We build field equipment and want a crop-spraying drone for contractors and growers whose plots are too small, steep or wet for a tractor. It is a four-rotor craft that one person carries in a van, unfolds, fills and flies.

1. Payload: 16 L (16 kg) of liquid. Mass ready to fly with batteries and an empty tank: 21.5 kg at most.
2. Supply: 44.4 V, from the packs our customers already own: 22.2 V, 22 Ah, 200 × 90 × 65 mm, 2.7 kg each, with QS8 plugs.
3. Total peak thrust: at least 1.75 times the loaded weight. The structure must take 210 N of thrust at each rotor.
4. Hover with a full tank: at least 8 minutes.
5. Spraying: at least 2 L/min in all at 3 bar, over a swath of at least 4 m.
6. Open, no more than 2.1 m across in either direction. Folded, no more than 0.80 m long, 0.75 m wide and 0.75 m high. One person folds it without tools.
7. It lands on stubble: at least 120 mm clear under everything but the legs. It must survive a 2 g landing with a full tank.
8. It works in air up to 45 °C, in sun, rain and drifting chemicals, and is washed down daily.
9. Changing batteries, refilling and taking the tank off need no tools. It can be made electrically dead from outside, without opening anything.
10. Volume: 400 a year. Price: middle of the market.
11. We have a small machine shop, sheet-metal shop and assembly floor. Foundries, forges, plastics and rubber moulders, extruders, tube benders, foam converters, spring makers, finishers and electronics assemblers are within reach. Carbon lay-up is not.

The designer's answer:

**What the loads come to**

I allow 23.6 kg dry, so take-off is 39.6 kg, or 388 N. A rotor pushing 210 N at the end of a 460 mm arm puts 210 × 0.46 = 97 N m into the fold. That joint is the hardest-worked place on the craft. A 2 g landing puts 388 N on each of two legs.

**Rotor size against folded length**

Blades 884 mm across, on shafts 962 mm apart, give an open span of 962 + 884 = 1,846 mm. Filling the allowed 2.1 m would take discs of about 1.01 m and save power. But each arm would grow by about 90 mm, and with the same hinges the folded arms would take about 0.88 m of length instead of 0.70 m. The smaller discs stay.

**Arms that fold past each other**

The hinges on one side are 339 mm apart. Two arms at one level, folded toward each other, would have to be shorter than about 170 mm; these reach 460 mm. So the front arms stand 38 mm higher than the rear ones. The arms are about 30 mm deep along their middle, so the front pair folds back over the rear pair. Turned over, a front arm becomes the rear arm of the same side, and two castings serve four places.

Each arm swings 129° and is caught by a spring clip on the body. The user first backs off a hand knob, lays the folding blades along the arm and, in front, swings the spray rod up. The front blades lie back over their own arms. The rear blades would strike the front forks there, so they point forwards past the nose and make the folded craft 1.05 m long.

**Hinge and arm**

A fork on the arm straddles a milled knuckle on an 8 mm vertical pin. The ears' middles are 52.6 mm apart, so each takes 97 / 0.0526 = 1,840 N. With 9.5 mm to the middle of the bush, the pin bends with 17.5 N m, about 380 MPa at its drilled section. Ordinary soft stainless would yield, so the pin is 420 stainless, hardened and tempered to 32 HRC, with a proof stress of about 650 MPa. The knob's hub enters a recess 5 mm deep in the fork and stops the arm swinging; the pin carries the bending.

A bought carbon tube would be lighter, but needs a separate fork joined on where the moment is greatest. I cast fork and hollow arm together in A356 aluminium. The walls are 2 mm along the middle and up to 4.5 mm at the root. Milling cannot reach into such a hollow; investment casting can form it. Mid-arm stress is only about 25 MPa. The fork beside the leads' window is the tight spot, so the casting is heat-treated to T6.

**Frame above, tank below**

A tank through the middle of the frame would keep the weight high and the legs short. But at its 226 mm waist it would leave only 29 mm on each side to the hinge axes for everything that joins front to rear. So the tank hangs between the legs and the frame stays whole.

The frame is two 2 mm plates of 7075-T6, 102 mm apart. Bent side walls between them carry the shear, and milled seats take the arms. An aluminium channel across the lower plate ties the legs together.

Each leg is a flat-oval extrusion, 64 × 28.4 mm with a 1.6 mm wall. At 2 g it bends with 388 N × 0.179 m = 69 N m, about 30 MPa. Moulded nylon halves, drawn together by bolts and collars, join it to the skid.

**Tank and shells at 400 a year**

The tank is rotationally moulded in HDPE. The tool is modest for the volume, and blind threaded inserts are moulded in, so no screw pierces the wall. Shrinkage moves those inserts, so the brackets and pump plate have oversize holes. Two tie rods with hand nuts hold the tank to the legs.

The shells are injection-moulded ASA, which stands sunlight. Thermoforming would need cheaper tools, but controls only one face of the sheet. The sealed lap between canopy and belly has 0.1 mm of play and needs both.

**Lift**

Each rotor needs 3.5 N m at 3,100 rpm to hover with a full tank. The motor is rated at 3.5 N m, with 7 N m for peaks, and drives the propeller directly. I buy the stator and magnet ring and make the base, bell and shaft round two 6001 bearings. At peak torque I estimate 190 N a rotor.

Shaft power in hover is 4 × 3.5 × 325 = 4.55 kW, so I allow 5.2 kW from the batteries, or 117 A.

**Power and leads**

Two packs in series give 44.4 V and 977 Wh. They stand under a hatch with thumb screws, held by two straps. The link between them runs through a loop key under the stern; pulling it makes the craft dead. That link is a twisted pair, to weaken its field at the compass.

Each arm has its own 12 AWG pair and signal lead, drawn through the seat and the hollow arm to a 120 A controller in the motor mount. Folding draws 36 mm of lead, which lies in loose waves inside the arm.

**Spray**

Four 015 fan tips pass about 0.6 L/min each at 3 bar. A bought 5 L/min diaphragm pump covers that twice over. Each nozzle hangs on a rod beside its motor, in the downwash. The 8 mm hoses run outside the arms, which leaves the hollow to the leads.

**Assembly and service**

Seats, beam, walls and electronics go on the lower plate first, then the belly and the legs. The arms are pinned and plugged in while the frame is open on top. The upper plate, canopy and battery tray close it. The tank comes up between the legs with pump and meter already on it. Propellers go on last, then the loop key. For service, the tray lifts out through the battery bay and lays the electronics open.

**Check against the brief**

The model that follows doesn't yet have the mass savings, stronger motors, cooler plugs, quick-release hubs, splash guards and link fuse asked for below; it can't be released without them.

- 16 L payload: to be confirmed by filling the first moulded tank.
- Dry mass 21.5 kg: missed. My estimate is 23.6 kg. The four arms' cast middles weigh about 0.6 kg in all, so carbon tubes would save only some 0.3 kg, less their joints. The 2.1 kg, and what the stronger motors, plug cooling, quick-release hubs, splash guards and fuse add, must be taken out part by part.
- 44.4 V from the customers' packs: met.
- Thrust: four rotors at peak torque would draw 4 × 81 = 324 A, but the flight controller holds the sum to 280 A. That leaves about 190 × (280 / 324)^⅔ = 172 N each, or 4 × 172 / 388 = 1.77 times the weight. Air at 45 °C is 9% thinner than at 15 °C and leaves 172 × 0.91^⅓ = 167 N each, or 1.72 times: missed. At the 37.5 kg that the brief allows it would be 4 × 167 / 368 = 1.82 times, so the stronger motors can't go in before other mass comes out. These are estimates with little margin; to be tested.
- 210 N at each rotor: the pin has a margin of 1.7. I estimate 175 MPa in the fork at 150 N m, about one and a half times this load, against 185 MPa for the casting, so an arm must be load-tested. Fatigue of the casting and of the pin at its thread's end, and the seats with their screws, have still to be worked out.
- Hover: 977 Wh / 5.2 kW = 11 minutes to flat, nearly 10 with a reserve; to be tested.
- Spray flow: 2.4 L/min at 3 bar against 2 L/min, met; that puts 12 W into the liquid, before the pump's losses, from a 35 W motor. Swath: about 5 m expected, to be tested.
- Open span 1.85 m against 2.1 m: met. Folded without tools, 0.63 m wide and 0.66 m high, each against 0.75 m: met. Folded length: missed, at 1.05 m over the rear blades against 0.80 m. The rear propellers must come off by hand, on quick-release hubs with a positive lock, which leaves the arms' 0.70 m. The left and right ones are of opposite hand, so each hub must fit only its own motor.
- Ground clearance: 138 mm under the outlet elbow against 120 mm, met.
- 2 g landing: the strut holds by calculation, with 30 MPa, or 60 MPa if one leg takes it all, against about 170 MPa for 6063-T6. Its head, on four M5 bolts in rows 12 mm apart, isn't calculated yet; the nylon joint needs a drop test.
- Heat: missed. Hover torque with a full tank equals the motor's rating, with nothing to spare. After ten minutes of it at 45 °C I expect the packs' plugs at 118 °C, against a limit of 120 °C. Two degrees is no margin on an estimate: the plugs need heavier feeds or an air duct to cool them, and then a test. The packs are changed by hand, and the loop key carries the same current, so heat-proof gloves must come with the craft; whether the buyer agrees to them is still to be asked. A hot-surface label stands on the canopy's nose, in front of the packs' plugs, and another on the stern above the key. The motors need a stator with a higher rating, which adds mass; its size has to be worked out together with what comes out elsewhere.
- Sun, rain and chemicals: to be tested. Daily washing: missed. The legs' openings are left open as drains, so a jet from below can enter and reach the flight controller, receiver and plugs, which aren't sealed. Those openings need splash guards that still drain; the power board is varnished after soldering, with its sockets masked, and the motor controllers are potted.
- Batteries (thumb screws, straps, plugs), refilling (screw cap) and tank (hand nuts, hand-screwed plugs, push-in hoses) without tools: met. Dead from outside, by the loop key: met.
- A middle price at 400 a year: not costed; parts, tools and labour have to be added up first.

Two more points stay open. The propulsion has no fuse, because a blown one would drop the craft. A short circuit drops it anyway and can start a fire, so the link needs a fuse that carries 280 A and opens only on a short. Its type and its place in the crowded link have to be worked out, and whether it opens before an arm's thinner 12 AWG lead burns has to be tested. The compass still feels the battery current, and must be calibrated against it on every craft before delivery; the heading error that this leaves has to be measured, and the compass moved further from the leads if it is too large.

design.py (build123d, millimetres) builds the pieces and their assembly, and ends with product, the parts list, where each made piece names the folder of its shop programs. Its other words: bodies: what moves as one, the first standing still; joins: how the copies of a body hold; joints: a tree, each at 0 in the pose drawn; stops: copies that meet at the end of a range; cables: drawn only; order: each copy with the way it comes from, and how far; show: about six seconds of the product at work; bends: pressed aside as the other moves; carries: the load of its use; yearly: how many are made in a year; spec: the ratings, loads, sizes and flows of such a product; drives: what moves each axis; tools: tool points with their payload; balances: it walks, flies, swims or balances. Part 1 of 4:

FILE: design.py
"""Four-rotor 16 L crop-spraying drone with cross-folding arms. The nose points to -y; left is +x."""
import math
from collections import defaultdict, namedtuple
from contextlib import contextmanager
from functools import cache

from build123d import *


# ---- Layout
ROTOR_XY = 481  # 1360 between opposite rotors
ARM_ANGLE, ARM_REACH = 41, 460  # from the x axis; from the fold to the rotor
SPLIT_Z = 555  # seam of the shells; a one-piece skin cannot be moulded
ARM_STAGGER = 19  # front arms lie above the seam and rear arms below it, so that they fold past each other
HINGE_Y = 13  # the fold's axis beside the arm's centre line
FOLD = 129  # there the arms lie along the body
ARMS = {"front left": (1, -1, 42), "front right": (-1, -1, 134), "rear left": (1, 1, 126), "rear right": (-1, 1, 53)}  # side, end, propeller's heading
LEG_Y = 20

# ---- Shells. A ring is (z, distance of each facet from the middle)
SHELL_WALL = 2
CREASE_R = 1.5  # in the mouldings' inside corners
LAP, LAP_PLAY = 3, 0.1  # at the seam the canopy's lip laps over the belly's tongue, and sealant fills the play
DECK_Z, FLOOR_Z, SOCKET_Z = 620, 492, 480
BODY_FACETS, BODY_R = (-90, -ARM_ANGLE, 0, ARM_ANGLE, 90), 9
BODY_RINGS = [(FLOOR_Z, 187, 176, 108, 178, 178), (SPLIT_Z, 196, 186, 113, 189, 187), (DECK_Z, 180, 178, 108, 184, 178)]
POD_FACETS, POD_R = (-90, 0, 90, 180), 7  # the shoulder round each arm seat, in the arm's frame
POD_RINGS = [(-58, 22, -48, 18, 100), (-ARM_STAGGER, 27, -18, 22, 103)]
POD_RIM, POD_TOPS = (24, -21, 19, 100), {-1: 44, 1: 41}
RIB_FACETS, RIB_R = (-60, 0, 60, 180), 8  # the swelling over each leg
RIB_RINGS = [(SOCKET_Z, 94, 134, 94, -84), (SPLIT_Z, 96, 136, 96, -80), (DECK_Z - 3, 78, 120, 78, -84)]
NOTCH_X, NOTCH_PLAY, NOTCH_DRAFT, DRAFT = -38, 2, 0.5, 1
SEAT_SEAL_T, SEAT_SEAL_W = 3, 8  # sponge round each arm seat, squeezed by a third in the notch
DECK_OPENING = [(44, -142), (79, -96), (79, 88), (58, 112), (24, 147)]
GATE_X, GATE_EAR_Y, GATE_EAR_R, GATE_POST_D = 75, -20, 4, 3  # canopy and hatch are gated inboard of the gasket, on an ear and on a post
TANK_SOCKETS, TANK_SOCKET_Y, TANK_SOCKET_D = {"pump": -20, "sensor": 0, "meter": 20}, 134, 10  # M8 sockets in the belly's floor, on an M10 x 0.75 thread
ISOLATOR_Y, ISOLATOR_PLAY = 158, 0.8  # the loop key under the stern
ISOLATOR_SEAL, ISOLATOR_SEAL_W = (54, 24, 11), 5  # sponge round its socket, squeezed to 8 between the belly and the lower plate
HEAT_LABEL, HEAT_LABEL_OFF = (20, 60, 0.3), 27  # warns of hot plugs, on the nose and on the stern: its size, and its middle's distance from the seam
HATCH_Z, HATCH_R = DECK_Z + 2, 4
HATCH_LAND = 1  # the rim's blunt edge, sunk in the gasket
HATCH_POINTS = [(54, -164, 616), (84, -100, 616), (84, 88, 616), (66, 166, 616), (62, -120, 643), (63, -84, 646), (63, -30, 648), (63, 25, 647), (62, 70, 643), (59, 110, 637)]
HATCH_POSTS = [(s * 73, y) for y in (-60, 76) for s in (1, -1)]
HATCH_SEAT_Z, SCALLOP_R, THUMB_HEAD = 630, 6.5, (10, 10)
SCALLOP_WALL, SCALLOP_ROOT_R = 1.5, 1  # thinner than the skin, which then doesn't sink where they meet
VENT, VENT_DRAFT = [(62, -147, 0.8), (73.5, -99.5, 2), (80, -101, 2)], 3
VENT_BROW, VENT_SILL = [(12, 4), (13, 7.5), (32, 17.5), (46, 14), (47, 4)], [(12, 10), (13, 4), (38.5, 7.5), (48, 5), (49, 10)]  # lands on a vent's upper and lower edge: from its tip, above the rim
MESH, MESH_T = [(58, -152), (63, -91), (88, -91), (72, -152)], 0.3  # behind each vent
GASKET_T, GASKET_R = 3, (6, 5)
GASKET_OUT, GASKET_IN = [(60, -171), (89, -101), (89, 89), (68, 169)], [(49, -156), (79, -99), (79, 87), (61, 156)]
REST_T, REST_W, REST_R, REST_BASE, REST_HOLES = 0.8, 18, 3.2, 36, (13, 28)
REST_LIFT, REST_CORNER = 2.8, 5  # the tongue's near face off the seam
REST_RAMP, REST_LEAD_IN = (45, 7), (30, 10)  # the hump that catches a folded arm: angle and length of its two sides
REST_TONGUE, FRONT_REST_Y, REAR_REST_Y = 38.4, 12, 38  # the tongue's length up to the hump, and the clips' places

# ---- Centre frame
PLATE_T, FRAME_H = 2, 102
LOWER_Z, UPPER_Z = SPLIT_Z - FRAME_H / 2, SPLIT_Z + FRAME_H / 2  # the plates' inner faces
PLATE_SIDES = (175, 172, 102, 172, 172)
LEG_EAR = [(102, -34), (127, -19), (127, 19), (102, 34)]
BAY, BAY_EAR = [(44, -142), (72, -108), (72, 106)], (68.5, 7)  # an ear round each hatch post: its edge, half its length
TRIM_L, TRIM_W, TRIM_T = 110, 6, 1
CANOPY_POSTS = [(s * 36, y) for y in (-149, 149) for s in (1, -1)]
POSTS = HATCH_POSTS + CANOPY_POSTS
SPACER_D, SPACER_BEVEL = 8, 0.4
BELLY_STANDOFF, CANOPY_STANDOFF, HATCH_STANDOFF, STANDOFF_STUD = 8, 10, 20, 8
BEAM_L, BEAM_W, BEAM_H, BEAM_T = 254, 50, 30, 3
BACKING, BACKING_SCREW_X = (50, 43, 8), 85  # fills the beam under a leg's bolts
WALL_X, WALL_L, WALL_T, WALL_R, WALL_FLANGE, WALL_PLAY = 100, 200, 2.5, 2.5, 21, 1  # the shear webs between the plates
WALL_SCREW_X, WALL_FOOT_Y, WALL_TOP_Y = 87, (-90, -30, -14, 54, 70, 90), (-90, -30, 30, 90)
WALL_WINDOW, WALL_RAIL, WALL_NOTCH_R = (-86, -40), 18, 10
POST_L = BEAM_H  # the tray lies level with the leg beam's top
TRAY_Z, TRAY_T, TRAY_LIP, TRAY_R = LOWER_Z + POST_L, 1.5, 12, 1.5
TRAY_POSTS = [(s * 59, y) for y in (-92, 92) for s in (1, -1)]  # inside the bay, so that the tray lifts out from over the electronics
PACK, PACK_R, PACK_HANDLE, MAT_T = (65, 200, 90), 5, (15, 90, 12), 5
STRAP_Y, STRAP_W, STRAP_T = (-77, 57), 20, 1.5
BOARD_Y, BOARD_T, BOARD_STANDOFF = -84, 2, 6
BOARD_OUTLINE = [(34, -56), (50, -38), (50, 56)]
BOARD_HOLES = [(s * 44, y) for y in (-32, 51) for s in (1, -1)]
ARM_SOCKET_X, ARM_SOCKET_Y, XT60_PITCH = 36, {-1: 8, 1: 38}, 7.2
PACK_SOCKET_X, PACK_SOCKET_Y = 17, -127
QS8, QS8_PITCH, QS8_FLANGE, QS8_SCREWS, QS8_CUP = (27, 13, 22), 13, (43, 13, 3), 35, (7.8, 8)
SOCKET_PLATE, SOCKET_POSTS = [(10, -173), (25, -160), (25, -105)], [(17, -155), (0, -167), (-17, -155)]  # it hangs from the upper plate, so that the packs' plugs stand at the deck
SOCKET_PLATE_T = 3
HALL, HALL_BORE = (24, 24, 10), 10  # the current sensor round the plus lead
HEADERS, XH_PITCH = {"supply": (0, 5), "pump": (-25, 2)}, 2.5  # JST XH at the board's rear edge: x, poles
SIDE_WAY_X = (28, 48)  # where leads pass the leg beam's front and rear wall; others pass in the middle
LINK_D, LINK_TURNS, LINK_BEND_R = 8, 1.5, 38  # the packs' series link, a twisted pair of 16 sq. mm; its half turn sets the loop key's field against that of the packs' leads
LINK_SLEEVE = (21, 18, 8)  # rubber lining of its holes in the leg beam: hole, bore, length
CONTROLLER, CONTROLLER_Y, PAD_T = (72, 46, 20), 92, 4
RECEIVER, RECEIVER_Y, ANTENNA, ANTENNA_DROP = (44, 26, 12), -158, (10, 50, 1), 20
SIGNAL_NOSE, SIGNAL_GRIP, PLUG_GRIP = (7, 3.4, 4), (8, 4, 5), 0.06
GNSS_D, GNSS_H, GNSS_Y, GNSS_LEAD_Y = 36, 12, 125, 157

# ---- Fold, in the arm's frame: x outward, y toward the fold's side, z toward the flare
KNUCKLE_R, KNUCKLE_Z = 10, (-7, 35)
SEAT_Y = (-18, HINGE_Y)
SEAT_TOP, SEAT_FOOT = FRAME_H / 2 - ARM_STAGGER, -FRAME_H / 2 - ARM_STAGGER
THROAT_X, THROAT_FOOT = -17, NOTCH_PLAY - ARM_STAGGER - LAP / 2  # behind the knuckle the seat fills the shell's notch
SEAT_SIDE = [(KNUCKLE_R, KNUCKLE_Z[0]), (KNUCKLE_R, KNUCKLE_Z[1]), (-26, KNUCKLE_Z[1]), (-36, SEAT_TOP, 8), (-94, SEAT_TOP, 2), (-94, SEAT_FOOT, 2), (-60, SEAT_FOOT),
             (-30, THROAT_FOOT, 8), (THROAT_X, THROAT_FOOT), (THROAT_X, KNUCKLE_Z[0], 5.5)]
SEAT_WINDOW = [(-89, 20, 5.5), (-30, 20, 5.5), (-30, -7, 5.5), (-60, -58, 5.5), (-89, -58, 5.5)]
SEAT_TOP_SCREWS = [(x, y) for x in (-82, -54) for y in (-12, 7)]
SEAT_FOOT_SCREWS = [(x, y) for x in (-82, -66) for y in (-12, 7)]
SEAT_DOWELS, DOWEL, DOWEL_DEEP, DOWEL_HOLE = [(x, -2.5) for x in (-89, -66)], (4, 8), 6, 3.98  # they locate a seat on the lower plate
DOWEL_CLEAR, DOWEL_SLOT_L = 4.1, 5.5  # there the inner one stands in a hole, and the outer one in a slot along the arm
LEAD_Y, LEAD_Z, LEAD_WAY = -4, 2, (18, 12)  # the way of the motor leads, which their XT60 plug passes
FOLD_BUSH_BORE, FOLD_BUSH_L = (13, 8.6), 16
LEAD_SLEEVE = (14, 11, 12)  # rubber lining of the leads' holes: hole, bore, length
LOCK_X, LOCK_Z, LOCK_HUB, LOCK_STUD = -4, 17, 12, 20
LOCK_BOSS, LOCK_FACE, LOCK_RECESS = 26, 26, 5  # the knob's hub locks in the boss's recess
LOCK_WASHER, LOCK_NECK = (11, 5.5), (5.3, 2.5)  # its wave washer (outside, bore) is captive on the neck (diameter, length) behind the rolled thread, and leaves the recess with the hub
BUSH_D, BUSH_L, BUSH_FLANGE = 10, 10, 1
PIN_D, PIN_PLAY = 8, 0.02
FORK_PLAY, FORK_LEAD_IN = 0.1, 0.8
FORK_BACK, FORK_HALF, FORK_Z, FORK_BEVEL, FORK_R = -13, 23, (-16, 45), 3, 4
FORK_GAP = (KNUCKLE_Z[0] - BUSH_FLANGE - FORK_PLAY, KNUCKLE_Z[1] + BUSH_FLANGE + FORK_PLAY)
STOP_PAD_Z, RELIEF_R = 13, 5.5  # the open stop's pad lies above the leads; at their level the fork is open

ARM_ROOT, ARM_COLLAR, ARM_SHOULDER, ARM_TIP, ARM_WALL = 20, 338, 348, 398, 2
ARM_ROWS = [(ARM_ROOT, FORK_HALF, FORK_Z[1], FORK_Z[0], FORK_BEVEL), (35, 22.9, 40, -15.9, 3.8), (50, 22.7, 33.5, -15.8, 4.6), (70, 22.4, 27, -15.6, 5.5), (95, 21.8, 21.5, -15.4, 6.3), (125, 21, 18, -15.2, 6.8),
            (160, 20.2, 15.8, -15, 7), (200, 19.6, 14.8, -14.8, 7), (250, 19.4, 14.7, -14.7, 7), (300, 19.6, 14.8, -14.8, 6.7), (320, 20.4, 15.3, -15.3, 6.2), (ARM_COLLAR, 23, 17, -17, 5.5)]
ARM_SPIGOT = (19.8, 15, -15, 6)  # bonded into the motor mount, up to the shoulder
ARM_WALLS = {ARM_ROOT: 4.5, 35: 3.2, 50: 2.4, ARM_COLLAR: 2.6}  # where the wall is thicker
TIP_PAD = (14, 6)  # inside the spigot, for its screws: across, thick
HOSE_D, HOSE_AT, HOSE_TIES, TIE_BAND = 8, (22, -11), (160, 300), (2.5, 1)  # the hose is tied along the arm's rear lower edge

# ---- Motor mount, about the rotor's axis
MOUNT_HALF, MOUNT_Z, MOUNT_ROOF, MOUNT_POCKET = 26, (-15, 20), 15, 20.1
MOUNT_PLAN = [(-112, 23), (-98, MOUNT_HALF, 20), (50, MOUNT_HALF, 2.5)]
MOUNT_POCKET_END, MOUNT_BEVEL = 30, 2
TRUSS_X, TRUSS_DEEP = ARM_TIP - ARM_REACH - 18, 2.5
TRUSS = [[(-19, s * 21, 2.8), (0, s * 5, 2.8), (19, s * 21, 2.8)] for s in (1, -1)] + [[(s * 25, -16, 2.8), (s * 6, 0, 2.8), (s * 25, 16, 2.8)] for s in (1, -1)]
COVER_T, COVER_END, FIN_H, FIN_FROM, FIN_T, FIN_PITCH, PAD_FROM = 3, 36, 3, -72, 2, 7.5, -87
COVER_SCREWS = [(x, s * 23) for x in (-92, -66, 20) for s in (1, -1)]
PHASE_X, PILOT_DEEP = -36, 2
LAMP_Z, LAMP_D = 3, 10
ESC, ESC_X = (78, 36, 16), -14
MR60, MR60_NOSE, MR60_GRIP = (20, 8.5, 12), (17, 6, 8), 10  # the phase leads' keyed plug

# ---- Motor, from the base's underside
MOTOR_D, MOTOR_H = 104, 37
BASE_D, BASE_T, BASE_TOP, BASE_VENT = 102, 4, 25.5, 20
BASE_SHOULDER, MOTOR_PCD = 50, 36
BEARING = (12, 28, 8)  # 6001
BEARING_Z, BEARING_LIP = (4, 16), 24
BEARING_SEAT, JOURNAL = BEARING[1] + 0.01, BEARING[0] + 0.005  # H7 and k5: only the turning rings are tight
INNER_SLEEVE = (16, 12.1)
STATOR_BORE, STATOR_D, STATOR_Z, SLOTS = 44, 96, (9, 25), 36
RING_BORE, RING_Z, MAGNETS, MAGNET_T = 101, (6, 29), 42, 2
BELL_UNDER, BELL_BOSS, BELL_HUB, BELL_RIM, BELL_ROOF = 26.5, 16, 36, 96, 34.5
BELL_VENTS, BELL_VENT_Z, BELL_VENT_CUTTER, BELL_VENT_DEEP = 12, (31, 33.5), 25, 5.5
SHAFT_HEAD, SHAFT_HEAD_T, SHAFT_PILOT, SHAFT_PILOT_H, SHAFT_END, SHAFT_PRESS = 17, 2, 8, 4, 1.7, 0.04
CLIP_GROOVE, CLIP_T = 11.5, 1  # DIN 471

# ---- Propeller
HUB_PCD, HUB_T, HUB_END_R, HUB_HALF, HUB_BLOCK, CLAMP_T = 26, 8, 11, 16, 15, 3
ROOT_R, ROOT_T, BLADE_BUSH = 15, 10.3, (12, 10.1)
PIVOT_D, PIVOT_L = 10, 12  # the sleeve that the screw clamps
DISC_SPRING, PIVOT_GAP = (20, 10.2, 0.5), 0.7  # DIN 2093 C 20, 1.15 high when free, and its room: about 250 N on the flat of its curve
HUB_H = HUB_T + PIVOT_L
BLADE_PIVOT, BLADE_STEP = 31, 15
# (distance from the pivot, leading edge, trailing edge, thickness, least thickness, pitch angle, rise): 34.8 x 11 in, solid
BLADE_ROWS = [(21, 14.5, -14.5, 9.8, 8, 0, 0), (36, 17, -19, 9.8, 5, 7, 0), (51, 22, -30, 9.5, 2, 13, 0), (68, 26, -46, 9, 0.8, 16, 0), (90, 28, -58, 8.5, 0.6, 17, 0), (118, 29, -60, 8, 0.6, 16, 0),
              (160, 28, -56, 7.3, 0.6, 13, 0.5), (215, 26, -49, 6.3, 0.6, 10.3, 1), (280, 23, -41, 5.1, 0.6, 8.1, 1.5), (346, 20, -33, 3.8, 0.6, 6.7, 2.5), (411, 17, -25, 2.5, 0.6, 5.7, 3)]

# ---- Nozzle rod, about its pivot
ROD_X, ROD_Z = 40, 2
EYE_R, EYE_Y, EYE_DROP, EYE_SOCKET, EYE_BEVEL = 12, (-12, 22), 34, 22, 1.5
ROD_SWING, STOP_R, STOP_PIN, STOP_DEEP, STOP_SLOT_DEEP = 90, 8.6, (4, 16), 12, 4  # a pin in an arc slot ends the swing, and the slot's floor keeps it in
ROD_D, ROD_WALL, ROD_END = 18, 1.5, 130
VALVE_Z, NOZZLE_CAP_Z, NOZZLE_TIP_Z, NOZZLE_INLET = -147, -163, -192, (0, 15.5, -131)

# ---- Legs, in a frame on the skid's axis with z up the strut
TRACK, SKID_Z, LEG_LEAN = 576, 24, 20.5
STRUT_W, STRUT_T, STRUT_WALL, STRUT_FOOT = 64, 28.4, 1.6, 17
HEAD_BAR, HEAD_L, HEAD_SCREWS, HEAD_LEAD_IN = (25, 30), 66, (36, 56), 1
HEAD_BOLTS = [(x, y) for x in (-3.5, 8.5) for y in (-9, 9)]
TIE_Z, SPARE_TIE_Z, CROSS_D, CROSS_WALL = 315, 216, 10, 1.5
SKID_D, SKID_WALL, SKID_ENDS = 25, 1.5, (-288, 322)
TEE_WALL, TEE_SLEEVE = 2.6, 158
TEE_T = STRUT_T + 2 * TEE_WALL
TEE_ROWS = [(2, 130, 24), (16, 124, TEE_T), (30, 111, TEE_T), (44, 97, TEE_T), (58, 85, TEE_T), (72, 75, TEE_T), (84, 69.2, TEE_T), (94, 69.2, TEE_T)]  # (height, length, thickness)
TEE_BOLTS, TEE_PILLAR, TEE_SLIT = [(s * 40, 22) for s in (1, -1)], 10, 0.6
TEE_PEGS, PEG_D, PEG_L, PEG_WALL = (32, 80), 16, 3, 2  # they stand in holes of the strut and take the skid's pitching moment
TEE_ROOT_R, PEG_SINK = TEE_WALL / 4, 17  # at the roots of pegs and pillars, and the strut's countersink for it
SKID_PEG_D = 8  # a third one stands in the skid, which then can neither slide nor turn
COLLAR_W, COLLAR_WALL, COLLAR_LUG, COLLAR_SCREW_Z, COLLAR_SLIT = 12, 3, (8, 26), 21, 2.5
FOOT_D, FOOT_L, FOOT_RIBS, FOOT_GROOVE = 48, 48, 4, 3

# ---- Tank
TANK_WALL, TANK_R, TANK_BLEND = 3, 22, 16
TANK_WAIST, TANK_TOP, TANK_FLOOR, STERN_FLOOR = 113, 400, 197, 222
WAIST_FACETS = (-90, 0, 90)
WAIST_RINGS = [(TANK_FLOOR, 112, 106, 84), (268, 140, TANK_WAIST, 140), (TANK_TOP, 140, TANK_WAIST, 120)]
CHEEK_FACETS = (-90, -45, 0, 90, 180)
CHEEK_RINGS = [(TANK_FLOOR + 4, 150, 176, 124, -48, -56), (315, 186, 188, 140, -44, -14), (TANK_TOP - 5, 180, 178, 130, -48, -16)]
STERN_FACETS = (-90, 0, 45, 90)
STERN_RINGS = [(STERN_FLOOR, -87, 130, 210, 212), (305, -84, 143, 246, 228), (TANK_TOP - 14, -87, 126, 222, 204)]
FILLER_AT, FILLER_TILT = (0, -251, 395), 10
NOSE_R, NOSE_EDGE, NOSE_BACK = 65, 12, -104
NOSE_CHIN, NOSE_SLOPE = 322, 28  # the underside: its height under the nose's tip and its fall to the rear
NECK_D, NECK_H, NECK_PITCH, NECK_SPIGOT, NECK_BORE, FILLER_BORE = 120, 12, 3, 90, 84, 104  # spin-welded to the tank
CAP_D, CAP_WALL, CAP_DISH, CAP_SEAL_T = 126, 2.5, (97, 3.5), 3
SUMP_Y, SUMP_D, SUMP_H, SUMP_PITCH, SUMP_SPIGOT, SUMP_BORE, SUMP_FLANGE = 10, 50, 20, 2, 44, 36, (62, 3)  # likewise
OUTLET_D, OUTLET_FLOOR, OUTLET_SKIRT, STRAINER_T = 60, 9, 16, 2
PORT_D, PORT_PITCH = 13.16, 1.337  # G1/4
SENSOR_AT, SENSOR_HOLE, SENSOR_BUSH_BORE, SENSOR_BUSH_LIP = (-45, -30), 16, 12, 2
INSERT_D, INSERT_L, INSERT_HEAD = 8, 13, 1  # blind and moulded in, so that the wall stays whole
BRACKET_T, BRACKET_GAP, BRACKET_Z, BRACKET_FOOT = 12, 6, (292, 370), 5
BRACKET_EYE_R, BRACKET_SLOPE, BRACKET_WEB = 10, 29, 7
BRACKET_HOLE, PUMP_PLATE_HOLE = 6.5, 7.5  # for M5: the tank's shrinkage moves its inserts by 1.4 in 78 and by 2 in 151
HAND_NUT_D, HAND_NUT_L = 17, 22
PUMP_PLATE_T, PUMP_AT, METER_AT = 5, (-22, 156), (44, 152)
PUMP_PLATE_SCREWS = [(s * 72, y) for y in (134, 180) for s in (1, -1)]
PUMP_FEET, METER_FEET = [(x, y) for x in (-33, 33) for y in (-4, 18)], [(-19, 0), (19, 0)]
PUMP_AXIS_Z, PUMP_PORT = -30, (42, -24)
METER_AXIS_Z, METER_OUTLETS = -16, (-21, -7, 7, 21)

# ---- Standard parts: thread -> sizes
PITCH = {3: 0.5, 4: 0.7, 5: 0.8, 6: 1}
CLEAR = {3: 3.4, 4: 4.5, 5: 5.5, 6: 6.6}
BUTTON = {3: (5.7, 1.65, 2), 4: (7.6, 2.2, 2.5), 5: (9.5, 2.75, 3), 6: (10.5, 3.3, 4)}  # ISO 7380: head, height, key
WASHER, WASHER_T, WAVE_T, SHIM_T = {4: (9, 4.3), 5: (10, 5.3), 6: (12, 6.4), 10: (20, 10.1)}, 1.6, 0.5, 0.5  # outside and bore; nylon, DIN 137 pressed flat, shim
PIN_WASHER_T = 1  # ISO 7089 M5
LARGE_WASHER = (15, 5.3, 2)  # DIN 7349 M5: outside, bore, thickness
CLINCH_HOLE, SINK_D = 5.4, 9  # M4: self-clinching nut; ISO 10642 head
NUT = {3: (5.5, 2.4, 4), 4: (7, 3.2, 5)}  # ISO 10511: across flats, hexagon's height, whole height

UP, DOWN = (0, 0, 1), (0, 0, -1)
STAND, HANG = (Align.CENTER, Align.CENTER, Align.MIN), (Align.CENTER, Align.CENTER, Align.MAX)


# ================================================================ Geometry helpers
def sin(a):
    return math.sin(math.radians(a))


def cos(a):
    return math.cos(math.radians(a))


def tan(a):
    return math.tan(math.radians(a))


def on_circle(diameter, count, start=45):
    return [(diameter / 2 * cos(start + 360 * k / count), diameter / 2 * sin(start + 360 * k / count)) for k in range(count)]


def outline(points, plane=Plane.XY, radius=0):
    """A face through the corners (u, v) or (u, v, radius) on a plane."""
    stops = []
    for before, here, after in zip(points[-1:] + points[:-1], points, points[1:] + points[:1]):
        p, r = Vector(here[:2]), here[2] if len(here) > 2 else radius
        a, b = (Vector(before[:2]) - p).normalized(), (Vector(after[:2]) - p).normalized()
        half = a.get_angle(b) / 2
        stops.append([p + a * (r / tan(half)), p + (a + b).normalized() * (r / sin(half) - r), p + b * (r / tan(half))] if r else [p])
    edges = []
    for here, after in zip(stops, stops[1:] + stops[:1]):
        if len(here) == 3:
            edges.append(Edge.make_three_point_arc(*here))
        if (here[-1] - after[0]).length > 1e-6:
            edges.append(Edge.make_line(here[-1], after[0]))
    face = Face(Wire(edges))
    return plane * (face if face.normal_at().Z > 0 else -face)


def left_and_right(half):
    return half + [(-x, *rest) for x, *rest in half[::-1]]


def both_flanks(half):
    return half + [(x, -y, *rest) for x, y, *rest in half[::-1]]


def lathed(profile):
    """The solid that a profile of (r, z) or (r, z, radius) sweeps about z."""
    return Solid.revolve(outline(profile, Plane.XZ), 360, Axis.Z)


def across(y):
    """The plane of side views: u is x and v is z."""
    return Plane.XZ.offset(-y)


def corners(facets, distances):
    """The corners of a convex outline whose sides face these ways, at these distances from the origin."""
    sides = list(zip(facets, distances))
    return [((p * sin(b) - q * sin(a)) / sin(b - a), (q * cos(a) - p * cos(b)) / sin(b - a)) for (a, p), (b, q) in zip(sides, sides[1:] + sides[:1])]


def both_sides(facets, rings):
    """Facets and rings of the +x half, completed by their mirror image."""
    return (*facets, *(180 - a for a in facets[-2:0:-1])), [(*ring, *ring[-2:1:-1]) for ring in rings]


def rounded_hull(points, radius):
    with BuildPart() as hull:
        ConvexPolyhedron(points)
        offset(amount=radius, kind=Kind.ARC)
    return hull.part.solid()


def faceted(facets, rings, radius, wall=0, at=Location()):
    """A faceted body through the rings with all edges rounded; with a wall, the room inside it."""
    low, high = rings[0][0] + radius, rings[-1][0] - radius
    return rounded_hull([(at * Pos(x, y, min(max(z, low), high))).position for z, *far in rings for x, y in corners(facets, [d - radius for d in far])], radius - wall)


def facing(at, way, side=None):
    """A frame at a point with z along way."""
    return Plane(at, side, way).location


Bore = namedtuple("Bore", "at along d depth tap tap_depth ream sink", defaults=(0, 0, False, 0))


def tapped(at, along, m, deep, through=False):
    """A metric tapped hole; a blind one is drilled three pitches past its thread."""
    return Bore(at, along, round(m - PITCH[m], 1), deep if through else deep + 3 * PITCH[m], m, deep)


def drill(bores):
    """Cuts the bores into the part being built."""
    cutters = [Solid.make_cylinder(d / 2, deep + 0.2, Plane(b.at, z_dir=b.along).offset(-0.2)) for b in bores for d, deep in ((b.d, b.depth), (b.tap, b.tap_depth)) if d]
    sinks = [Solid.make_cone(b.sink / 2, 0, b.sink / 2, Plane(b.at, z_dir=b.along)) for b in bores if b.sink]
    add(cutters + sinks, mode=Mode.SUBTRACT)


def punch(spots, d):
    """Cuts round holes into the sketch being built."""
    with Locations(*spots):
        Circle(d / 2, mode=Mode.SUBTRACT)


def point(place, *xyz):
    return tuple((place * Pos(*xyz)).position)


def heading(place, way):
    return tuple(round(v, 9) for v in (place * Pos(way)).position - place.position)


# ================================================================ Frames
def level_place(side, end):
    """An arm's frame with z up: side 1 is left, end -1 is front."""
    bearing = end * ARM_ANGLE if side > 0 else 180 - end * ARM_ANGLE
    return Pos(side * ROTOR_XY, end * ROTOR_XY, SPLIT_Z - end * ARM_STAGGER) * Rot(0, 0, bearing) * Pos(-ARM_REACH, 0, 0)


def arm_place(side, end):
    """An arm's own frame. Rear arms are the front ones turned over; the right ones are mirrored in y."""
    return level_place(side, end) * Rot(180 * (end > 0), 0, 0)


def leg_place(side):
    return Pos(side * TRACK / 2, LEG_Y, SKID_Z) * Rot(0, 0, 90 - 90 * side) * Rot(0, -LEG_LEAN, 0)


def leg_x(z):
    return TRACK / 2 - (z - SKID_Z) * tan(LEG_LEAN)


def leg_s(z):
    return (z - SKID_Z) / cos(LEG_LEAN)


LEG_TOP = LOWER_Z - PLATE_T
LEG_BOLTS = [(s * (leg_x(LEG_TOP) + x), LEG_Y + y) for s in (1, -1) for x, y in HEAD_BOLTS]
BACKING_SCREWS = [(s * BACKING_SCREW_X, LEG_Y) for s in (1, -1)]
FILLER = Pos(FILLER_AT) * Rot(FILLER_TILT, 0, 0)
SUMP = Pos(0, SUMP_Y, TANK_FLOOR - SUMP_H)
BRACKET_Y = [LEG_Y + s * (STRUT_W / 2 + BRACKET_GAP + BRACKET_T / 2) for s in (-1, 1)]


def wall_frame(rings, column, radius, up, y):
    """A frame at the seam on the outside of a side facet, above (up = 1) or below it, and the facet's lean."""
    seam, far = rings[1], rings[1 + up]
    lean = math.degrees(math.atan2(seam[column] - far[column], abs(far[0] - seam[0]) - radius - LAP / 2))
    return Pos(seam[column] - radius + radius / cos(lean) + LAP / 2 * tan(lean), y, SPLIT_Z) * Rot(90 - 90 * up, 0, 0), lean


FRONT_REST_AT, FRONT_REST_LEAN = wall_frame(RIB_RINGS, 2, RIB_R, 1, FRONT_REST_Y)
REAR_REST_AT, REAR_REST_LEAN = wall_frame(RIB_RINGS, 2, RIB_R, -1, REAR_REST_Y)


def rest_place(at, side):
    return at if side > 0 else Pos(0, 2 * at.position.Y) * Rot(0, 0, 180) * at


def rest_screws(at, lean, side):
    """Frames on the shell's outside at an arm rest's screws, with z outward."""
    return [rest_place(at, side) * Rot(0, 90 - lean, 0) * Pos(-up, 0, 0) for up in REST_HOLES]


def wall_screws(upper):
    return [(s * WALL_SCREW_X, y) for s in (1, -1) for y in (WALL_TOP_Y if upper else WALL_FOOT_Y)]


def seat_screws(upper):
    """Where the arm seats' screws pass the upper or the lower plate."""
    return [point(arm_place(side, end), x, side * y, 0)[:2] for side, end, _ in ARMS.values() for x, y in (SEAT_TOP_SCREWS if (end < 0) == upper else SEAT_FOOT_SCREWS)]


def seat_dowels(side, end):
    """Frames on the lower plate's top at an arm seat's dowels."""
    return [Pos(*point(arm_place(side, end), x, side * y, 0)[:2], LOWER_Z) for x, y in SEAT_DOWELS]


# ================================================================ Shells
def body_lumps():
    """The body, and the left side's two shoulders and leg rib: (facets, rings, radius, place). The middle ring is the seam."""
    left = [(POD_FACETS, POD_RINGS + [(top, *POD_RIM)], POD_R, arm_place(1, end)) for end, top in POD_TOPS.items()]
    return (*both_sides(BODY_FACETS, BODY_RINGS), BODY_R, Location()), left + [(RIB_FACETS, RIB_RINGS, RIB_R, Pos(0, LEG_Y))]


@cache
def body_form(wall=0):
    """Canopy and belly as one solid, upright where they lap."""
    def lump(facets, rings, radius, at):
        low, (z, *seam), high = rings
        return faceted(facets, [low, (z - LAP / 2, *seam), (z + LAP / 2, *seam), high], radius, wall, at)
    body, left = body_lumps()
    left = [lump(*sizes) for sizes in left]
    with BuildPart() as form:
        add(lump(*body))
        add(left + [solid.mirror(Plane.YZ) for solid in left])
        fillet(form.edges(Select.NEW), CREASE_R + wall)
    return form.part


def lap_form(wall):
    """What lies this far inside the skin, over the height of the lap."""
    def lump(facets, rings, radius, at):
        z, *seam = rings[1]
        return at * Solid.extrude(outline(corners(facets, [d - wall for d in seam]), Plane.XY.offset(z - LAP / 2), radius - wall), (0, 0, LAP))
    body, left = body_lumps()
    left = [lump(*sizes) for sizes in left]
    with BuildPart() as form:
        add(lump(*body))
        add(left + [solid.mirror(Plane.YZ) for solid in left])
        fillet(form.edges(Select.NEW).filter_by(Axis.Z), CREASE_R + wall)
    return form.part


def drafted(faces, length, taper=DRAFT):
    return [Solid.extrude_taper(face, face.normal_at() * length, taper) for face in faces]


def notches():
    """The four notches in the shells' rims that the arm seats pass."""
    foot, top = -ARM_STAGGER - LAP / 2, KNUCKLE_Z[1] + NOTCH_PLAY
    play = NOTCH_PLAY + (top - foot) / 2 * tan(NOTCH_DRAFT)
    low, high = SEAT_Y[0] - play, SEAT_Y[1] + play
    return drafted([outline([(x, side * y) for x, y in ((NOTCH_X, low), (0, low), (0, high), (NOTCH_X, high))][::side], Plane(arm_place(side, end)).offset(foot), 8) for side, end, _ in ARMS.values()], top - foot, NOTCH_DRAFT)


def pins(spots, z, d, deep):
    return [Solid.make_cylinder(d / 2, deep, Plane((x, y, z))) for x, y in spots]


def canopy_openings():
    edge, tip, r = DECK_OPENING[1][0], GATE_X - GATE_EAR_R, GATE_EAR_R
    ear = [(x, GATE_EAR_Y + y, r) for x, y in both_flanks([(edge, -3 * r), (tip, -r)])]
    opening = left_and_right(DECK_OPENING)
    return drafted([outline(opening[:2] + ear + opening[2:], Plane.XY.offset(DECK_Z - 3), 12)], 4, -DRAFT) + pins(CANOPY_POSTS, DECK_Z - 3, CLEAR[4], 4)


def rectangle(x, y, width, length):
    return [(x + u * width / 2, y + v * length / 2) for u, v in ((1, 1), (-1, 1), (-1, -1), (1, -1))]


def belly_openings():
    """The legs' openings are the lowest places of the body, and are left open as its drains."""
    x, width = leg_x(SOCKET_Z + 2), STRUT_T / cos(LEG_LEAN) + 3
    legs = [outline(rectangle(s * x, LEG_Y, width, STRUT_W + 2.4), Plane.XY.offset(SOCKET_Z - 1), 15) for s in (1, -1)]
    isolator = outline(rectangle(0, ISOLATOR_Y, QS8[0] + 2 * ISOLATOR_PLAY, QS8[1] + 2 * ISOLATOR_PLAY), Plane.XY.offset(FLOOR_Z - 1), 4)
    sockets = pins([(x, TANK_SOCKET_Y) for x in TANK_SOCKETS.values()], FLOOR_Z - 1, TANK_SOCKET_D + 0.2, 4)
    return drafted(legs, 11) + drafted([isolator], 4) + pins(POSTS, FLOOR_Z - 1, CLEAR[4], 4) + sockets


def rest_bores(at, lean):
    return [Bore(point(p, 0, 0, 1), heading(p, DOWN), CLEAR[3], SHELL_WALL + 3) for side in (1, -1) for p in rest_screws(at, lean, side)]


CANOPY_BORES, BELLY_BORES = rest_bores(FRONT_REST_AT, FRONT_REST_LEAN), rest_bores(REAR_REST_AT, REAR_REST_LEAN)


RIM_Z = SPLIT_Z - LAP / 2  # where the seam shows


@cache
def canopy_moulding():
    with BuildPart() as shell:
        add(body_form())
        add(body_form(SHELL_WALL), mode=Mode.SUBTRACT)
        split(bisect_by=Plane.XY.offset(RIM_Z), keep=Keep.TOP)
        add(lap_form((SHELL_WALL - LAP_PLAY) / 2), mode=Mode.SUBTRACT)
        add(notches() + canopy_openings(), mode=Mode.SUBTRACT)
    return shell.part


@cache
def belly_moulding():
    with BuildPart() as shell:
        add(body_form())
        split(bisect_by=Plane.XY.offset(RIM_Z), keep=Keep.BOTTOM)
        add(lap_form((SHELL_WALL + LAP_PLAY) / 2))
        add(body_form(SHELL_WALL), mode=Mode.SUBTRACT)
        add(notches() + belly_openings(), mode=Mode.SUBTRACT)
    return shell.part


def make_canopy():
    with BuildPart() as canopy:
        add(canopy_moulding())
        drill(CANOPY_BORES)
    return canopy.part


def make_belly():
    with BuildPart() as belly:
        add(belly_moulding())
        drill(BELLY_BORES)
    return belly.part


@cache
def hatch_form(wall=0):
    """The hatch as a solid, with a scallop for each screw; with a wall, the room inside it."""
    with BuildPart() as scallops:
        with BuildSketch(Plane.XY.offset(HATCH_SEAT_Z - wall)):
            with Locations(*((x + 15, y) for x, y in HATCH_POSTS if x > 0)):
                SlotCenterToCenter(30, 2 * (SCALLOP_R + min(wall, SCALLOP_WALL)))
        extrude(amount=30, taper=-8)
        fillet(scallops.edges().group_by(Axis.Z)[0], CREASE_R + wall)
    with BuildPart() as form:
        add(rounded_hull([(s * x, y, z) for x, y, z in HATCH_POINTS for s in (1, -1)], HATCH_R - wall))
        add(scallops.part, mode=Mode.SUBTRACT)
        if wall:
            fillet(form.edges(Select.NEW).group_by(Axis.Z)[0].sort_by(SortBy.LENGTH), SCALLOP_ROOT_R)  # from each scallop's floor the blend runs on all round it
        split(bisect_by=Plane.YZ)
        mirror(about=Plane.YZ)
    return form.part


def vents():
    return drafted([outline([(s * x, y, r) for x, y, r in VENT], Plane.XY.offset(HATCH_Z + 3)) for s in (1, -1)], 30, -VENT_DRAFT)


def vent_lands(profile, outward):
    """What blunts an edge of each vent: a profile on the vent's middle plane, drawn out to one side."""
    tip, upper, lower = (Vector(x, y, HATCH_Z) for x, y, _ in VENT)
    along = (upper + lower) / 2 - tip
    middle = Plane(tip, along, along.cross(Vector(UP)))
    land = Solid.extrude(outline(profile, middle), middle.z_dir * outward * 3 * SHELL_WALL)
    return [land, land.mirror(Plane.YZ)]


def hatch_openings():
    return vents() + vent_lands(VENT_SILL, 1) + pins(HATCH_POSTS, HATCH_SEAT_Z - 3, CLEAR[4], 4)


@cache
def hatch_outside():
    """The sloping skin ends in a land all round, so that the rim has no feather edge."""
    with BuildPart() as outside:
        add(hatch_form())
        split(bisect_by=Plane.XY.offset(HATCH_Z + HATCH_LAND))
        extrude(outside.faces().sort_by(Axis.Z)[0], HATCH_LAND)
    return outside.part


@cache
def hatch_room():
    """The room under the hatch, up to the vents' brows and round the gate's post."""
    with BuildPart() as room:
        add(vent_lands(VENT_BROW, -1))
        add(vents(), mode=Mode.SUBTRACT)
        add(hatch_form(SHELL_WALL))
        with BuildSketch(Plane.XY.offset(HATCH_Z)):
            with Locations((GATE_X, 0)):
                Circle(GATE_POST_D / 2)
        extrude(amount=30, taper=-DRAFT, mode=Mode.SUBTRACT)
    return room.part


def make_hatch():
    with BuildPart() as hatch:
        add(hatch_outside())
        add(hatch_room(), mode=Mode.SUBTRACT)
        add(hatch_openings(), mode=Mode.SUBTRACT)
    return hatch.part


@cache
def make_left_vent_mesh():
    with BuildPart() as mesh:
        add(hatch_form(SHELL_WALL))
        add(hatch_form(SHELL_WALL + MESH_T), mode=Mode.SUBTRACT)
        extrude(outline(MESH, Plane.XY.offset(DECK_Z + GASKET_T + 0.2)), 30, dir=UP, mode=Mode.INTERSECT)
    return mesh.part


def make_right_vent_mesh():
    return mirrored(make_left_vent_mesh())


def gasket_sketch():
    with BuildSketch() as sketch:
        add(outline(left_and_right(GASKET_OUT), radius=GASKET_R[0]))
        add(outline(left_and_right(GASKET_IN), radius=GASKET_R[1]), mode=Mode.SUBTRACT)
    return sketch.sketch


def make_hatch_gasket():
    with BuildPart() as gasket:
        extrude(gasket_sketch(), GASKET_T)
    return gasket.part


def rest_line(lean):
    """The corners (x, z) of an arm rest's outer face, from its base to its tip, and the angle of each stretch."""
    line = [point(Rot(0, -lean, 0), 0, 0, REST_BASE)[::2], (-REST_LIFT * tan(lean), REST_LIFT), (REST_TONGUE, REST_LIFT)]
    angles = [lean - 90, 0, REST_RAMP[0], -REST_LEAD_IN[0]]
    for angle, length in zip(angles[2:], (REST_RAMP[1], REST_LEAD_IN[1])):
        line.append((line[-1][0] + length * cos(angle), line[-1][1] + length * sin(angle)))
    return line, angles


def arm_rest(lean):
    """A spring clip on the leg's rib: a folded arm presses its hump aside and is caught behind it."""
    wall, (line, angles) = Rot(0, -lean, 0), rest_line(lean)
    outer, inner = [], []
    for (x, z), come, go in zip(line, angles[:1] + angles, angles + angles[-1:]):
        radii = (0, 0) if go == come else (REST_R + REST_T, REST_R)[::1 if go > come else -1]
        across_strip, middle = REST_T / cos((go - come) / 2), (come + go) / 2
        outer.append((x, z, radii[0]))
        inner.append((x - across_strip * sin(middle), z + across_strip * cos(middle), radii[1]))
    with BuildPart() as rest:
        extrude(outline(outer + inner[::-1], Plane.XZ), REST_W / 2, both=True)
        ends = [Vector(x, 0, z) for x, z in (line[0], line[-1])]
        fillet([e for e in rest.edges() if abs(e.length - REST_T) < 1e-6 and any((e.center() - end).length < REST_W / 2 + 0.1 for end in ends)], REST_CORNER)
        drill([Bore(point(wall, -1, 0, z), heading(wall, (1, 0, 0)), CLEAR[3], REST_T + 2) for z in REST_HOLES])
    return rest.part


def make_front_arm_rest():
    return arm_rest(FRONT_REST_LEAN)


def make_rear_arm_rest():
    return arm_rest(REAR_REST_LEAN)


# ================================================================ Centre frame
def plate_half():
    return corners(BODY_FACETS + (180,), PLATE_SIDES + (0,))[:4]


ISOLATOR_SCREWS, QS8_SLOT = [(s * QS8_SCREWS / 2, ISOLATOR_Y) for s in (1, -1)], QS8_CUP[0] + 4


def lower_plate_sketch():
    half = plate_half()
    with BuildSketch() as sketch:
        add(outline(left_and_right(half[:2] + [(x, LEG_Y + y) for x, y in LEG_EAR] + half[2:]), radius=8))
        with Locations((0, BOARD_Y + 8)):
            RectangleRounded(68, 90, 10, mode=Mode.SUBTRACT)  # lightening window
        punch(POSTS + TRAY_POSTS + seat_screws(False) + wall_screws(False), CLEAR[4])
        punch(LEG_BOLTS + BACKING_SCREWS, CLEAR[5])
        punch([(x, BOARD_Y + y) for x, y in BOARD_HOLES] + ISOLATOR_SCREWS, CLEAR[3])
        for side, end, _ in ARMS.values():
            inner, outer = (point(at, 0, 0, 0)[:2] for at in seat_dowels(side, end))
            punch([inner], DOWEL_CLEAR)
            with Locations(outer):
                SlotOverall(DOWEL_SLOT_L, DOWEL_CLEAR, rotation=side * end * ARM_ANGLE, mode=Mode.SUBTRACT)
        with Locations((0, TANK_SOCKET_Y)):
            SlotOverall(62, 22, mode=Mode.SUBTRACT)
        with Locations((0, ISOLATOR_Y)):
            SlotCenterToCenter(QS8_PITCH, QS8_SLOT, mode=Mode.SUBTRACT)
    return sketch.sketch


def make_lower_plate():
    with BuildPart() as plate:
        extrude(lower_plate_sketch(), PLATE_T)
    return plate.part


def upper_plate_sketch():
    with BuildSketch() as sketch:
        add(outline(left_and_right(plate_half()), radius=8))
        add(outline(left_and_right(BAY), radius=3), mode=Mode.SUBTRACT)
        with Locations(*((math.copysign(BAY_EAR[0] + BAY_EAR[1], x), y) for x, y in HATCH_POSTS)):
            Circle(BAY_EAR[1])
        punch(POSTS + SOCKET_POSTS + seat_screws(True) + wall_screws(True), CLEAR[4])
        punch([(0, GNSS_LEAD_Y)], LEAD_SLEEVE[0])
    return sketch.sketch


def make_upper_plate():
    with BuildPart() as plate:
        extrude(upper_plate_sketch(), PLATE_T)
    return plate.part


PACK_SOCKET_SCREWS = [(s * PACK_SOCKET_X, PACK_SOCKET_Y + v * QS8_SCREWS / 2) for s in (1, -1) for v in (1, -1)]


def socket_plate_sketch():
    """Each pack socket slides in from the side with its leads on."""
    with BuildSketch() as sketch:
        add(outline(left_and_right(SOCKET_PLATE), radius=3))
        with Locations(*((s * (PACK_SOCKET_X + 10), PACK_SOCKET_Y) for s in (1, -1))):
            RectangleRounded(20 + QS8_SLOT, QS8_PITCH + QS8_SLOT, 5, mode=Mode.SUBTRACT)
        punch(SOCKET_POSTS, CLEAR[4])
        punch(PACK_SOCKET_SCREWS, CLEAR[3])
    return sketch.sketch


def make_socket_plate():
    with BuildPart() as plate:
        extrude(socket_plate_sketch(), SOCKET_PLATE_T)
    return plate.part


SPACER_BORES = [tapped((0, 0, FRAME_H), DOWN, 4, 9), tapped((0, 0, 0), UP, 4, 9)]


def make_spacer():
    with BuildPart() as spacer:
        Cylinder(SPACER_D / 2, FRAME_H, align=STAND)
        chamfer(spacer.edges().filter_by(GeomType.CIRCLE), SPACER_BEVEL)
        drill(SPACER_BORES)
    return spacer.part


BEAM_WAY_Z = BEAM_H / 2 - 1
BEAM_WAYS = [Bore((x, s * BEAM_W / 2, BEAM_WAY_Z), (0, -s, 0), (LINK_SLEEVE if x > 0 else LEAD_SLEEVE)[0], BEAM_T + 1) for s, side in zip((-1, 1), SIDE_WAY_X) for x in (-side, 0, side)]
BEAM_BORES = [Bore((x, y - LEG_Y, 0), UP, CLEAR[5], BEAM_T + 1) for x, y in LEG_BOLTS + BACKING_SCREWS] + BEAM_WAYS


def make_leg_beam():
    """A channel across the lower plate that ties the two legs together"""
    with BuildPart() as beam:
        Box(BEAM_L, BEAM_W, BEAM_H, align=STAND)
        with Locations((0, 0, BEAM_T)):
            Box(BEAM_L, BEAM_W - 2 * BEAM_T, BEAM_H, align=STAND, mode=Mode.SUBTRACT)
        drill(BEAM_BORES)
    return beam.part


BACKING_X = (BEAM_L - BACKING[0]) / 2
BACKING_BORES = [tapped((BACKING_SCREW_X - BACKING_X, 0, 0), UP, 5, BACKING[2], True), *(Bore((x - BACKING_X, y - LEG_Y, 0), UP, CLEAR[5], BACKING[2] + 1) for x, y in LEG_BOLTS if x > 0)]


def make_backing_plate():
    with BuildPart() as plate:
        Box(*BACKING, align=STAND)
        drill(BACKING_BORES)
    return plate.part


def wall_openings(side=1):
    """In (y, z): the notch that bridges the leg beam, and the window."""
    half, top = BEAM_W / 2 + WALL_PLAY, BEAM_H + WALL_NOTCH_R
    boxes = [(LEG_Y - half, LEG_Y + half, -FRAME_H, top, WALL_NOTCH_R), (*WALL_WINDOW, WALL_RAIL, FRAME_H - WALL_RAIL, 12)]
    return [[(side * y, z, r) for y, z in ((a, low), (b, low), (b, high), (a, high))] for a, b, low, high, r in boxes]


@cache
def make_left_side_wall():
    """A channel from the front arm's seat to the rear one's, which carries legs, tank and battery"""
    t, tip, h = WALL_T, -WALL_FLANGE, FRAME_H
    section = [(tip, 0), (0, 0, WALL_R + t), (0, h, WALL_R + t), (tip, h), (tip, h - t), (-t, h - t, WALL_R), (-t, t, WALL_R), (tip, t)]
    with BuildPart() as wall:
        extrude(outline(section, Plane.XZ), WALL_L / 2, both=True)
        extrude([outline(opening, Plane.YZ) for opening in wall_openings()], 2 * WALL_FLANGE, both=True, mode=Mode.SUBTRACT)
        drill([Bore((WALL_SCREW_X - WALL_X, y, z), way, CLINCH_HOLE, t + 1) for ys, z, way in ((WALL_FOOT_Y, 0, UP), (WALL_TOP_Y, h, DOWN)) for y in ys])
    return wall.part


def make_right_side_wall():
    return mirrored(make_left_side_wall())


TRAY_END, TRAY_LIP_W = PACK[1] / 2 + 0.5, 90  # where the lips' bends begin


def tray_sketch():
    with BuildSketch() as sketch:
        RectangleRounded(2 * PACK[0], 2 * TRAY_END, 4)
        with GridLocations(PACK[0], 60, 2, 3):
            RectangleRounded(42, 44, 8, mode=Mode.SUBTRACT)
        punch(TRAY_POSTS, CLEAR[4])
    return sketch.sketch

def make_battery_tray():
    end = TRAY_END + TRAY_R
    with BuildPart() as tray:
        extrude(tray_sketch(), TRAY_T)
        for s in (1, -1):
            lip = [(TRAY_END, 0), (end + TRAY_T, 0, TRAY_R + TRAY_T), (end + TRAY_T, TRAY_LIP), (end, TRAY_LIP), (end, TRAY_T, TRAY_R), (TRAY_END, TRAY_T)]
            extrude(outline([(s * y, *rest) for y, *rest in lip], Plane.YZ), TRAY_LIP_W / 2, both=True)
    return tray.part


ARM_SOCKETS = {name: (side * ARM_SOCKET_X, ARM_SOCKET_Y[end]) for name, (side, end, _) in ARMS.items()}
FEED_PADS = [(s * PACK_SOCKET_X, PACK_SOCKET_Y + QS8_PITCH / 2 - BOARD_Y) for s in (1, -1)]  # plus and minus, each under its socket's rear contact
XT60_HOLE, FEED_HOLE = 4.5, 6


def make_power_board():
    with BuildPart() as board:
        with BuildSketch():
            add(outline(left_and_right(BOARD_OUTLINE)))
            punch(BOARD_HOLES, 3.2)
            punch([(x, y + s * XT60_PITCH / 2) for x, y in ARM_SOCKETS.values() for s in (1, -1)], XT60_HOLE)
            punch(FEED_PADS, FEED_HOLE)
        extrude(amount=BOARD_T)
    return board.part


# ================================================================ Fold
SEAT_BORES = [Bore((0, HINGE_Y, KNUCKLE_Z[1]), DOWN, BUSH_D, KNUCKLE_Z[1] - KNUCKLE_Z[0], ream=True), tapped((LOCK_X, SEAT_Y[0], LOCK_Z), (0, 1, 0), 6, 19),
              *(tapped((x, y, SEAT_TOP), DOWN, 4, 7.5) for x, y in SEAT_TOP_SCREWS), *(tapped((x, y, SEAT_FOOT), UP, 4, 7.5) for x, y in SEAT_FOOT_SCREWS),
              *(Bore((x, y, z), way, DOWEL_HOLE, DOWEL_DEEP + 1, ream=True) for x, y in SEAT_DOWELS for z, way in ((SEAT_TOP, DOWN), (SEAT_FOOT, UP)))]
LEAD_WAY_L = KNUCKLE_R - SEAT_WINDOW[1][0] + 0.5


def lead_way(side=1):
    return outline(rectangle(side * LEAD_Y, LEAD_Z, *LEAD_WAY), Plane.YZ.offset(KNUCKLE_R), LEAD_WAY[1] / 2 - 0.5)


def seat_plan():
    r, back = KNUCKLE_R, -100
    return [(back, SEAT_Y[0]), (r, SEAT_Y[0], r), (r, HINGE_Y + r, r), (-r, HINGE_Y + r, r), (-r, HINGE_Y), (back, HINGE_Y)]


@cache
def make_left_arm_seat():
    with BuildPart() as seat:
        extrude(outline(SEAT_SIDE, Plane.XZ), 30, both=True)
        extrude(outline(seat_plan()), FRAME_H, both=True, mode=Mode.INTERSECT)
        extrude(outline(SEAT_WINDOW, Plane.XZ), 30, both=True, mode=Mode.SUBTRACT)
        extrude(lead_way(), -LEAD_WAY_L, mode=Mode.SUBTRACT)
        drill(SEAT_BORES)
    return seat.part


def mirrored(piece):
    with BuildPart() as other:
        add(piece)
        mirror(about=Plane.XZ, mode=Mode.REPLACE)
    return other.part


def make_right_arm_seat():
    return mirrored(make_left_arm_seat())


PIN_L = FORK_Z[1] - FORK_Z[0]
PIN_BORES = [tapped((0, 0, PIN_L), DOWN, 5, 13), tapped((0, 0, 0), UP, 5, 13)]


def make_hinge_pin():
    with BuildPart() as pin:
        Cylinder((PIN_D - PIN_PLAY) / 2, PIN_L, align=STAND)
        chamfer(pin.edges().filter_by(GeomType.CIRCLE), SPACER_BEVEL)
        drill(PIN_BORES)
    return pin.part


# ================================================================ Arm and motor mount
CHEEK_Y, ARM_SCREW_X = SEAT_Y[0] - FORK_PLAY, ARM_REACH + TRUSS_X
ARM_BORES = [Bore((0, HINGE_Y, FORK_Z[1]), DOWN, PIN_D, PIN_L, ream=True), *(tapped((ARM_SCREW_X, 0, s * ARM_SPIGOT[1]), (0, 0, -s), 4, TIP_PAD[1], True) for s in (1, -1))]


def fork_gap(stock=0):
    """The room for the knuckle, with a lead-in. The pad between the two reliefs is the open stop."""
    low, high, stop, r = FORK_GAP[0] + stock, FORK_GAP[1] - stock, KNUCKLE_R - stock, RELIEF_R - stock
    pad, back, deep = (STOP_PAD_Z - stock, high - 2 * r), KNUCKLE_R + r, FORK_BACK + FORK_LEAD_IN
    return [(-30, low - 3), (deep - 3, low - 3, 5.5), (deep, low), (back, low, r), (back, pad[0], r), (stop, pad[0]), (stop, pad[1]), (back, pad[1], r), (back, high, r), (deep, high), (deep - 3, high + 3, 5.5), (-30, high + 3)]


def lock_slot():
    r = CLEAR[6] / 2
    return [(-24, LOCK_Z - r, r), (LOCK_X + r, LOCK_Z - r, r), (LOCK_X + r, LOCK_Z + r, r), (-24, LOCK_Z + r, r)]


def lock_recess():
    return across(-LOCK_FACE) * Pos(LOCK_X, LOCK_Z) * Face(Wire.make_circle(LOCK_HUB / 2 + 0.1))


def arm_section(x, half, top, bottom, bevel, wall=0):
    """An eight-sided section across the arm; with a wall, the room inside it."""
    half, top, bottom, bevel = half - wall, top - wall, bottom + wall, max(bevel - 0.6 * wall, 2)
    right = [(half - bevel, bottom), (half, bottom + bevel), (half, top - bevel), (half - bevel, top)]
    return outline(right + [(-y, z) for y, z in right[::-1]], Plane.YZ.offset(x), 1.5 if wall else 2.5)


@cache
def arm_form():
    low, high = FORK_Z
    with BuildPart() as form:
        extrude(arm_section(*ARM_ROWS[0]), FORK_BACK - ARM_ROOT)
        extrude(outline([(FORK_BACK, -FORK_HALF, FORK_R), (ARM_ROOT, -FORK_HALF), (ARM_ROOT, FORK_HALF), (FORK_BACK, FORK_HALF, KNUCKLE_R)]), 60, both=True, mode=Mode.INTERSECT)
        extrude(outline([(FORK_BACK - 0.5, low - 0.5, FORK_R + 1), (ARM_ROOT, low - 0.5), (ARM_ROOT, high + 0.5), (FORK_BACK - 0.5, high + 0.5, FORK_R + 1)], Plane.XZ), 60, both=True, mode=Mode.INTERSECT)
        with BuildSketch(across(CHEEK_Y)):
            with Locations((LOCK_X, LOCK_Z)):
                Circle(LOCK_BOSS / 2)
        extrude(amount=LOCK_FACE + CHEEK_Y)
        split(bisect_by=Plane.YZ.offset(FORK_BACK))
        loft([arm_section(*row) for row in ARM_ROWS])
        extrude(arm_section(*ARM_ROWS[-1]), ARM_SHOULDER - ARM_COLLAR)
        extrude(arm_section(ARM_SHOULDER, *ARM_SPIGOT), ARM_TIP - ARM_SHOULDER)
    return form.part


@cache
def arm_room():
    """The hollow, from the leads' window beside the knuckle to the tip."""
    rows = [arm_section(*row, ARM_WALLS.get(row[0], ARM_WALL)) for row in ARM_ROWS]
    neck = arm_section(ARM_SHOULDER - ARM_WALL, *ARM_SPIGOT, ARM_WALL)
    with BuildPart() as room:
        loft(rows)
        loft([rows[-1], neck])
        extrude(neck, ARM_TIP - ARM_SHOULDER + ARM_WALL)
        window = rectangle(0, (FORK_GAP[0] + STOP_PAD_Z) / 2, -2 * CHEEK_Y - 2, STOP_PAD_Z - FORK_GAP[0] - 2)
        extrude(outline(window, Plane.YZ.offset(ARM_ROOT), 3), -ARM_ROOT)
        for s in (1, -1):
            with BuildSketch(Plane((ARM_SCREW_X, 0, s * ARM_SPIGOT[1]), z_dir=(0, 0, -s))):
                Circle(TIP_PAD[0] / 2 + 1)
            extrude(amount=TIP_PAD[1], taper=15, mode=Mode.SUBTRACT)
    return room.part


@cache
def make_left_arm():
    with BuildPart() as arm:
        add(arm_form())
        add(arm_room(), mode=Mode.SUBTRACT)
        extrude(outline(fork_gap(), across(CHEEK_Y)), -50, mode=Mode.SUBTRACT)
        extrude(outline(lock_slot(), across(CHEEK_Y)), 10, mode=Mode.SUBTRACT)
        extrude(lock_recess(), -LOCK_RECESS, mode=Mode.SUBTRACT)
        drill(ARM_BORES)
    return arm.part


def make_right_arm():
    return mirrored(make_left_arm())


MOTOR_SCREWS = on_circle(MOTOR_PCD, 4)
MOUNT_ROOF_BORES = [*(Bore((x, y, MOUNT_ROOF), UP, CLEAR[4], MOUNT_Z[1] - MOUNT_ROOF) for x, y in MOTOR_SCREWS), Bore((PHASE_X, 0, MOUNT_ROOF), UP, LEAD_SLEEVE[0], MOUNT_Z[1] - MOUNT_ROOF),
                    Bore((TRUSS_X, 0, MOUNT_ROOF), UP, CLEAR[4], MOUNT_Z[1] - MOUNT_ROOF), *(tapped((x, y, MOUNT_Z[0]), UP, 3, 8) for x, y in COVER_SCREWS)]
STOP_X, STOP_Z = ROD_X + STOP_R * sin(ROD_SWING / 2), ROD_Z + STOP_R * cos(ROD_SWING / 2)
MOUNT_END_BORES = [Bore((MOUNT_PLAN[-1][0], 0, LAMP_Z), (-1, 0, 0), LAMP_D, 22), *(tapped((ROD_X, s * MOUNT_HALF, ROD_Z), (0, -s, 0), 6, 15) for s in (1, -1)),
                   *(Bore((STOP_X, s * MOUNT_HALF, STOP_Z), (0, -s, 0), DOWEL_HOLE, STOP_DEEP + 1, ream=True) for s in (1, -1))]
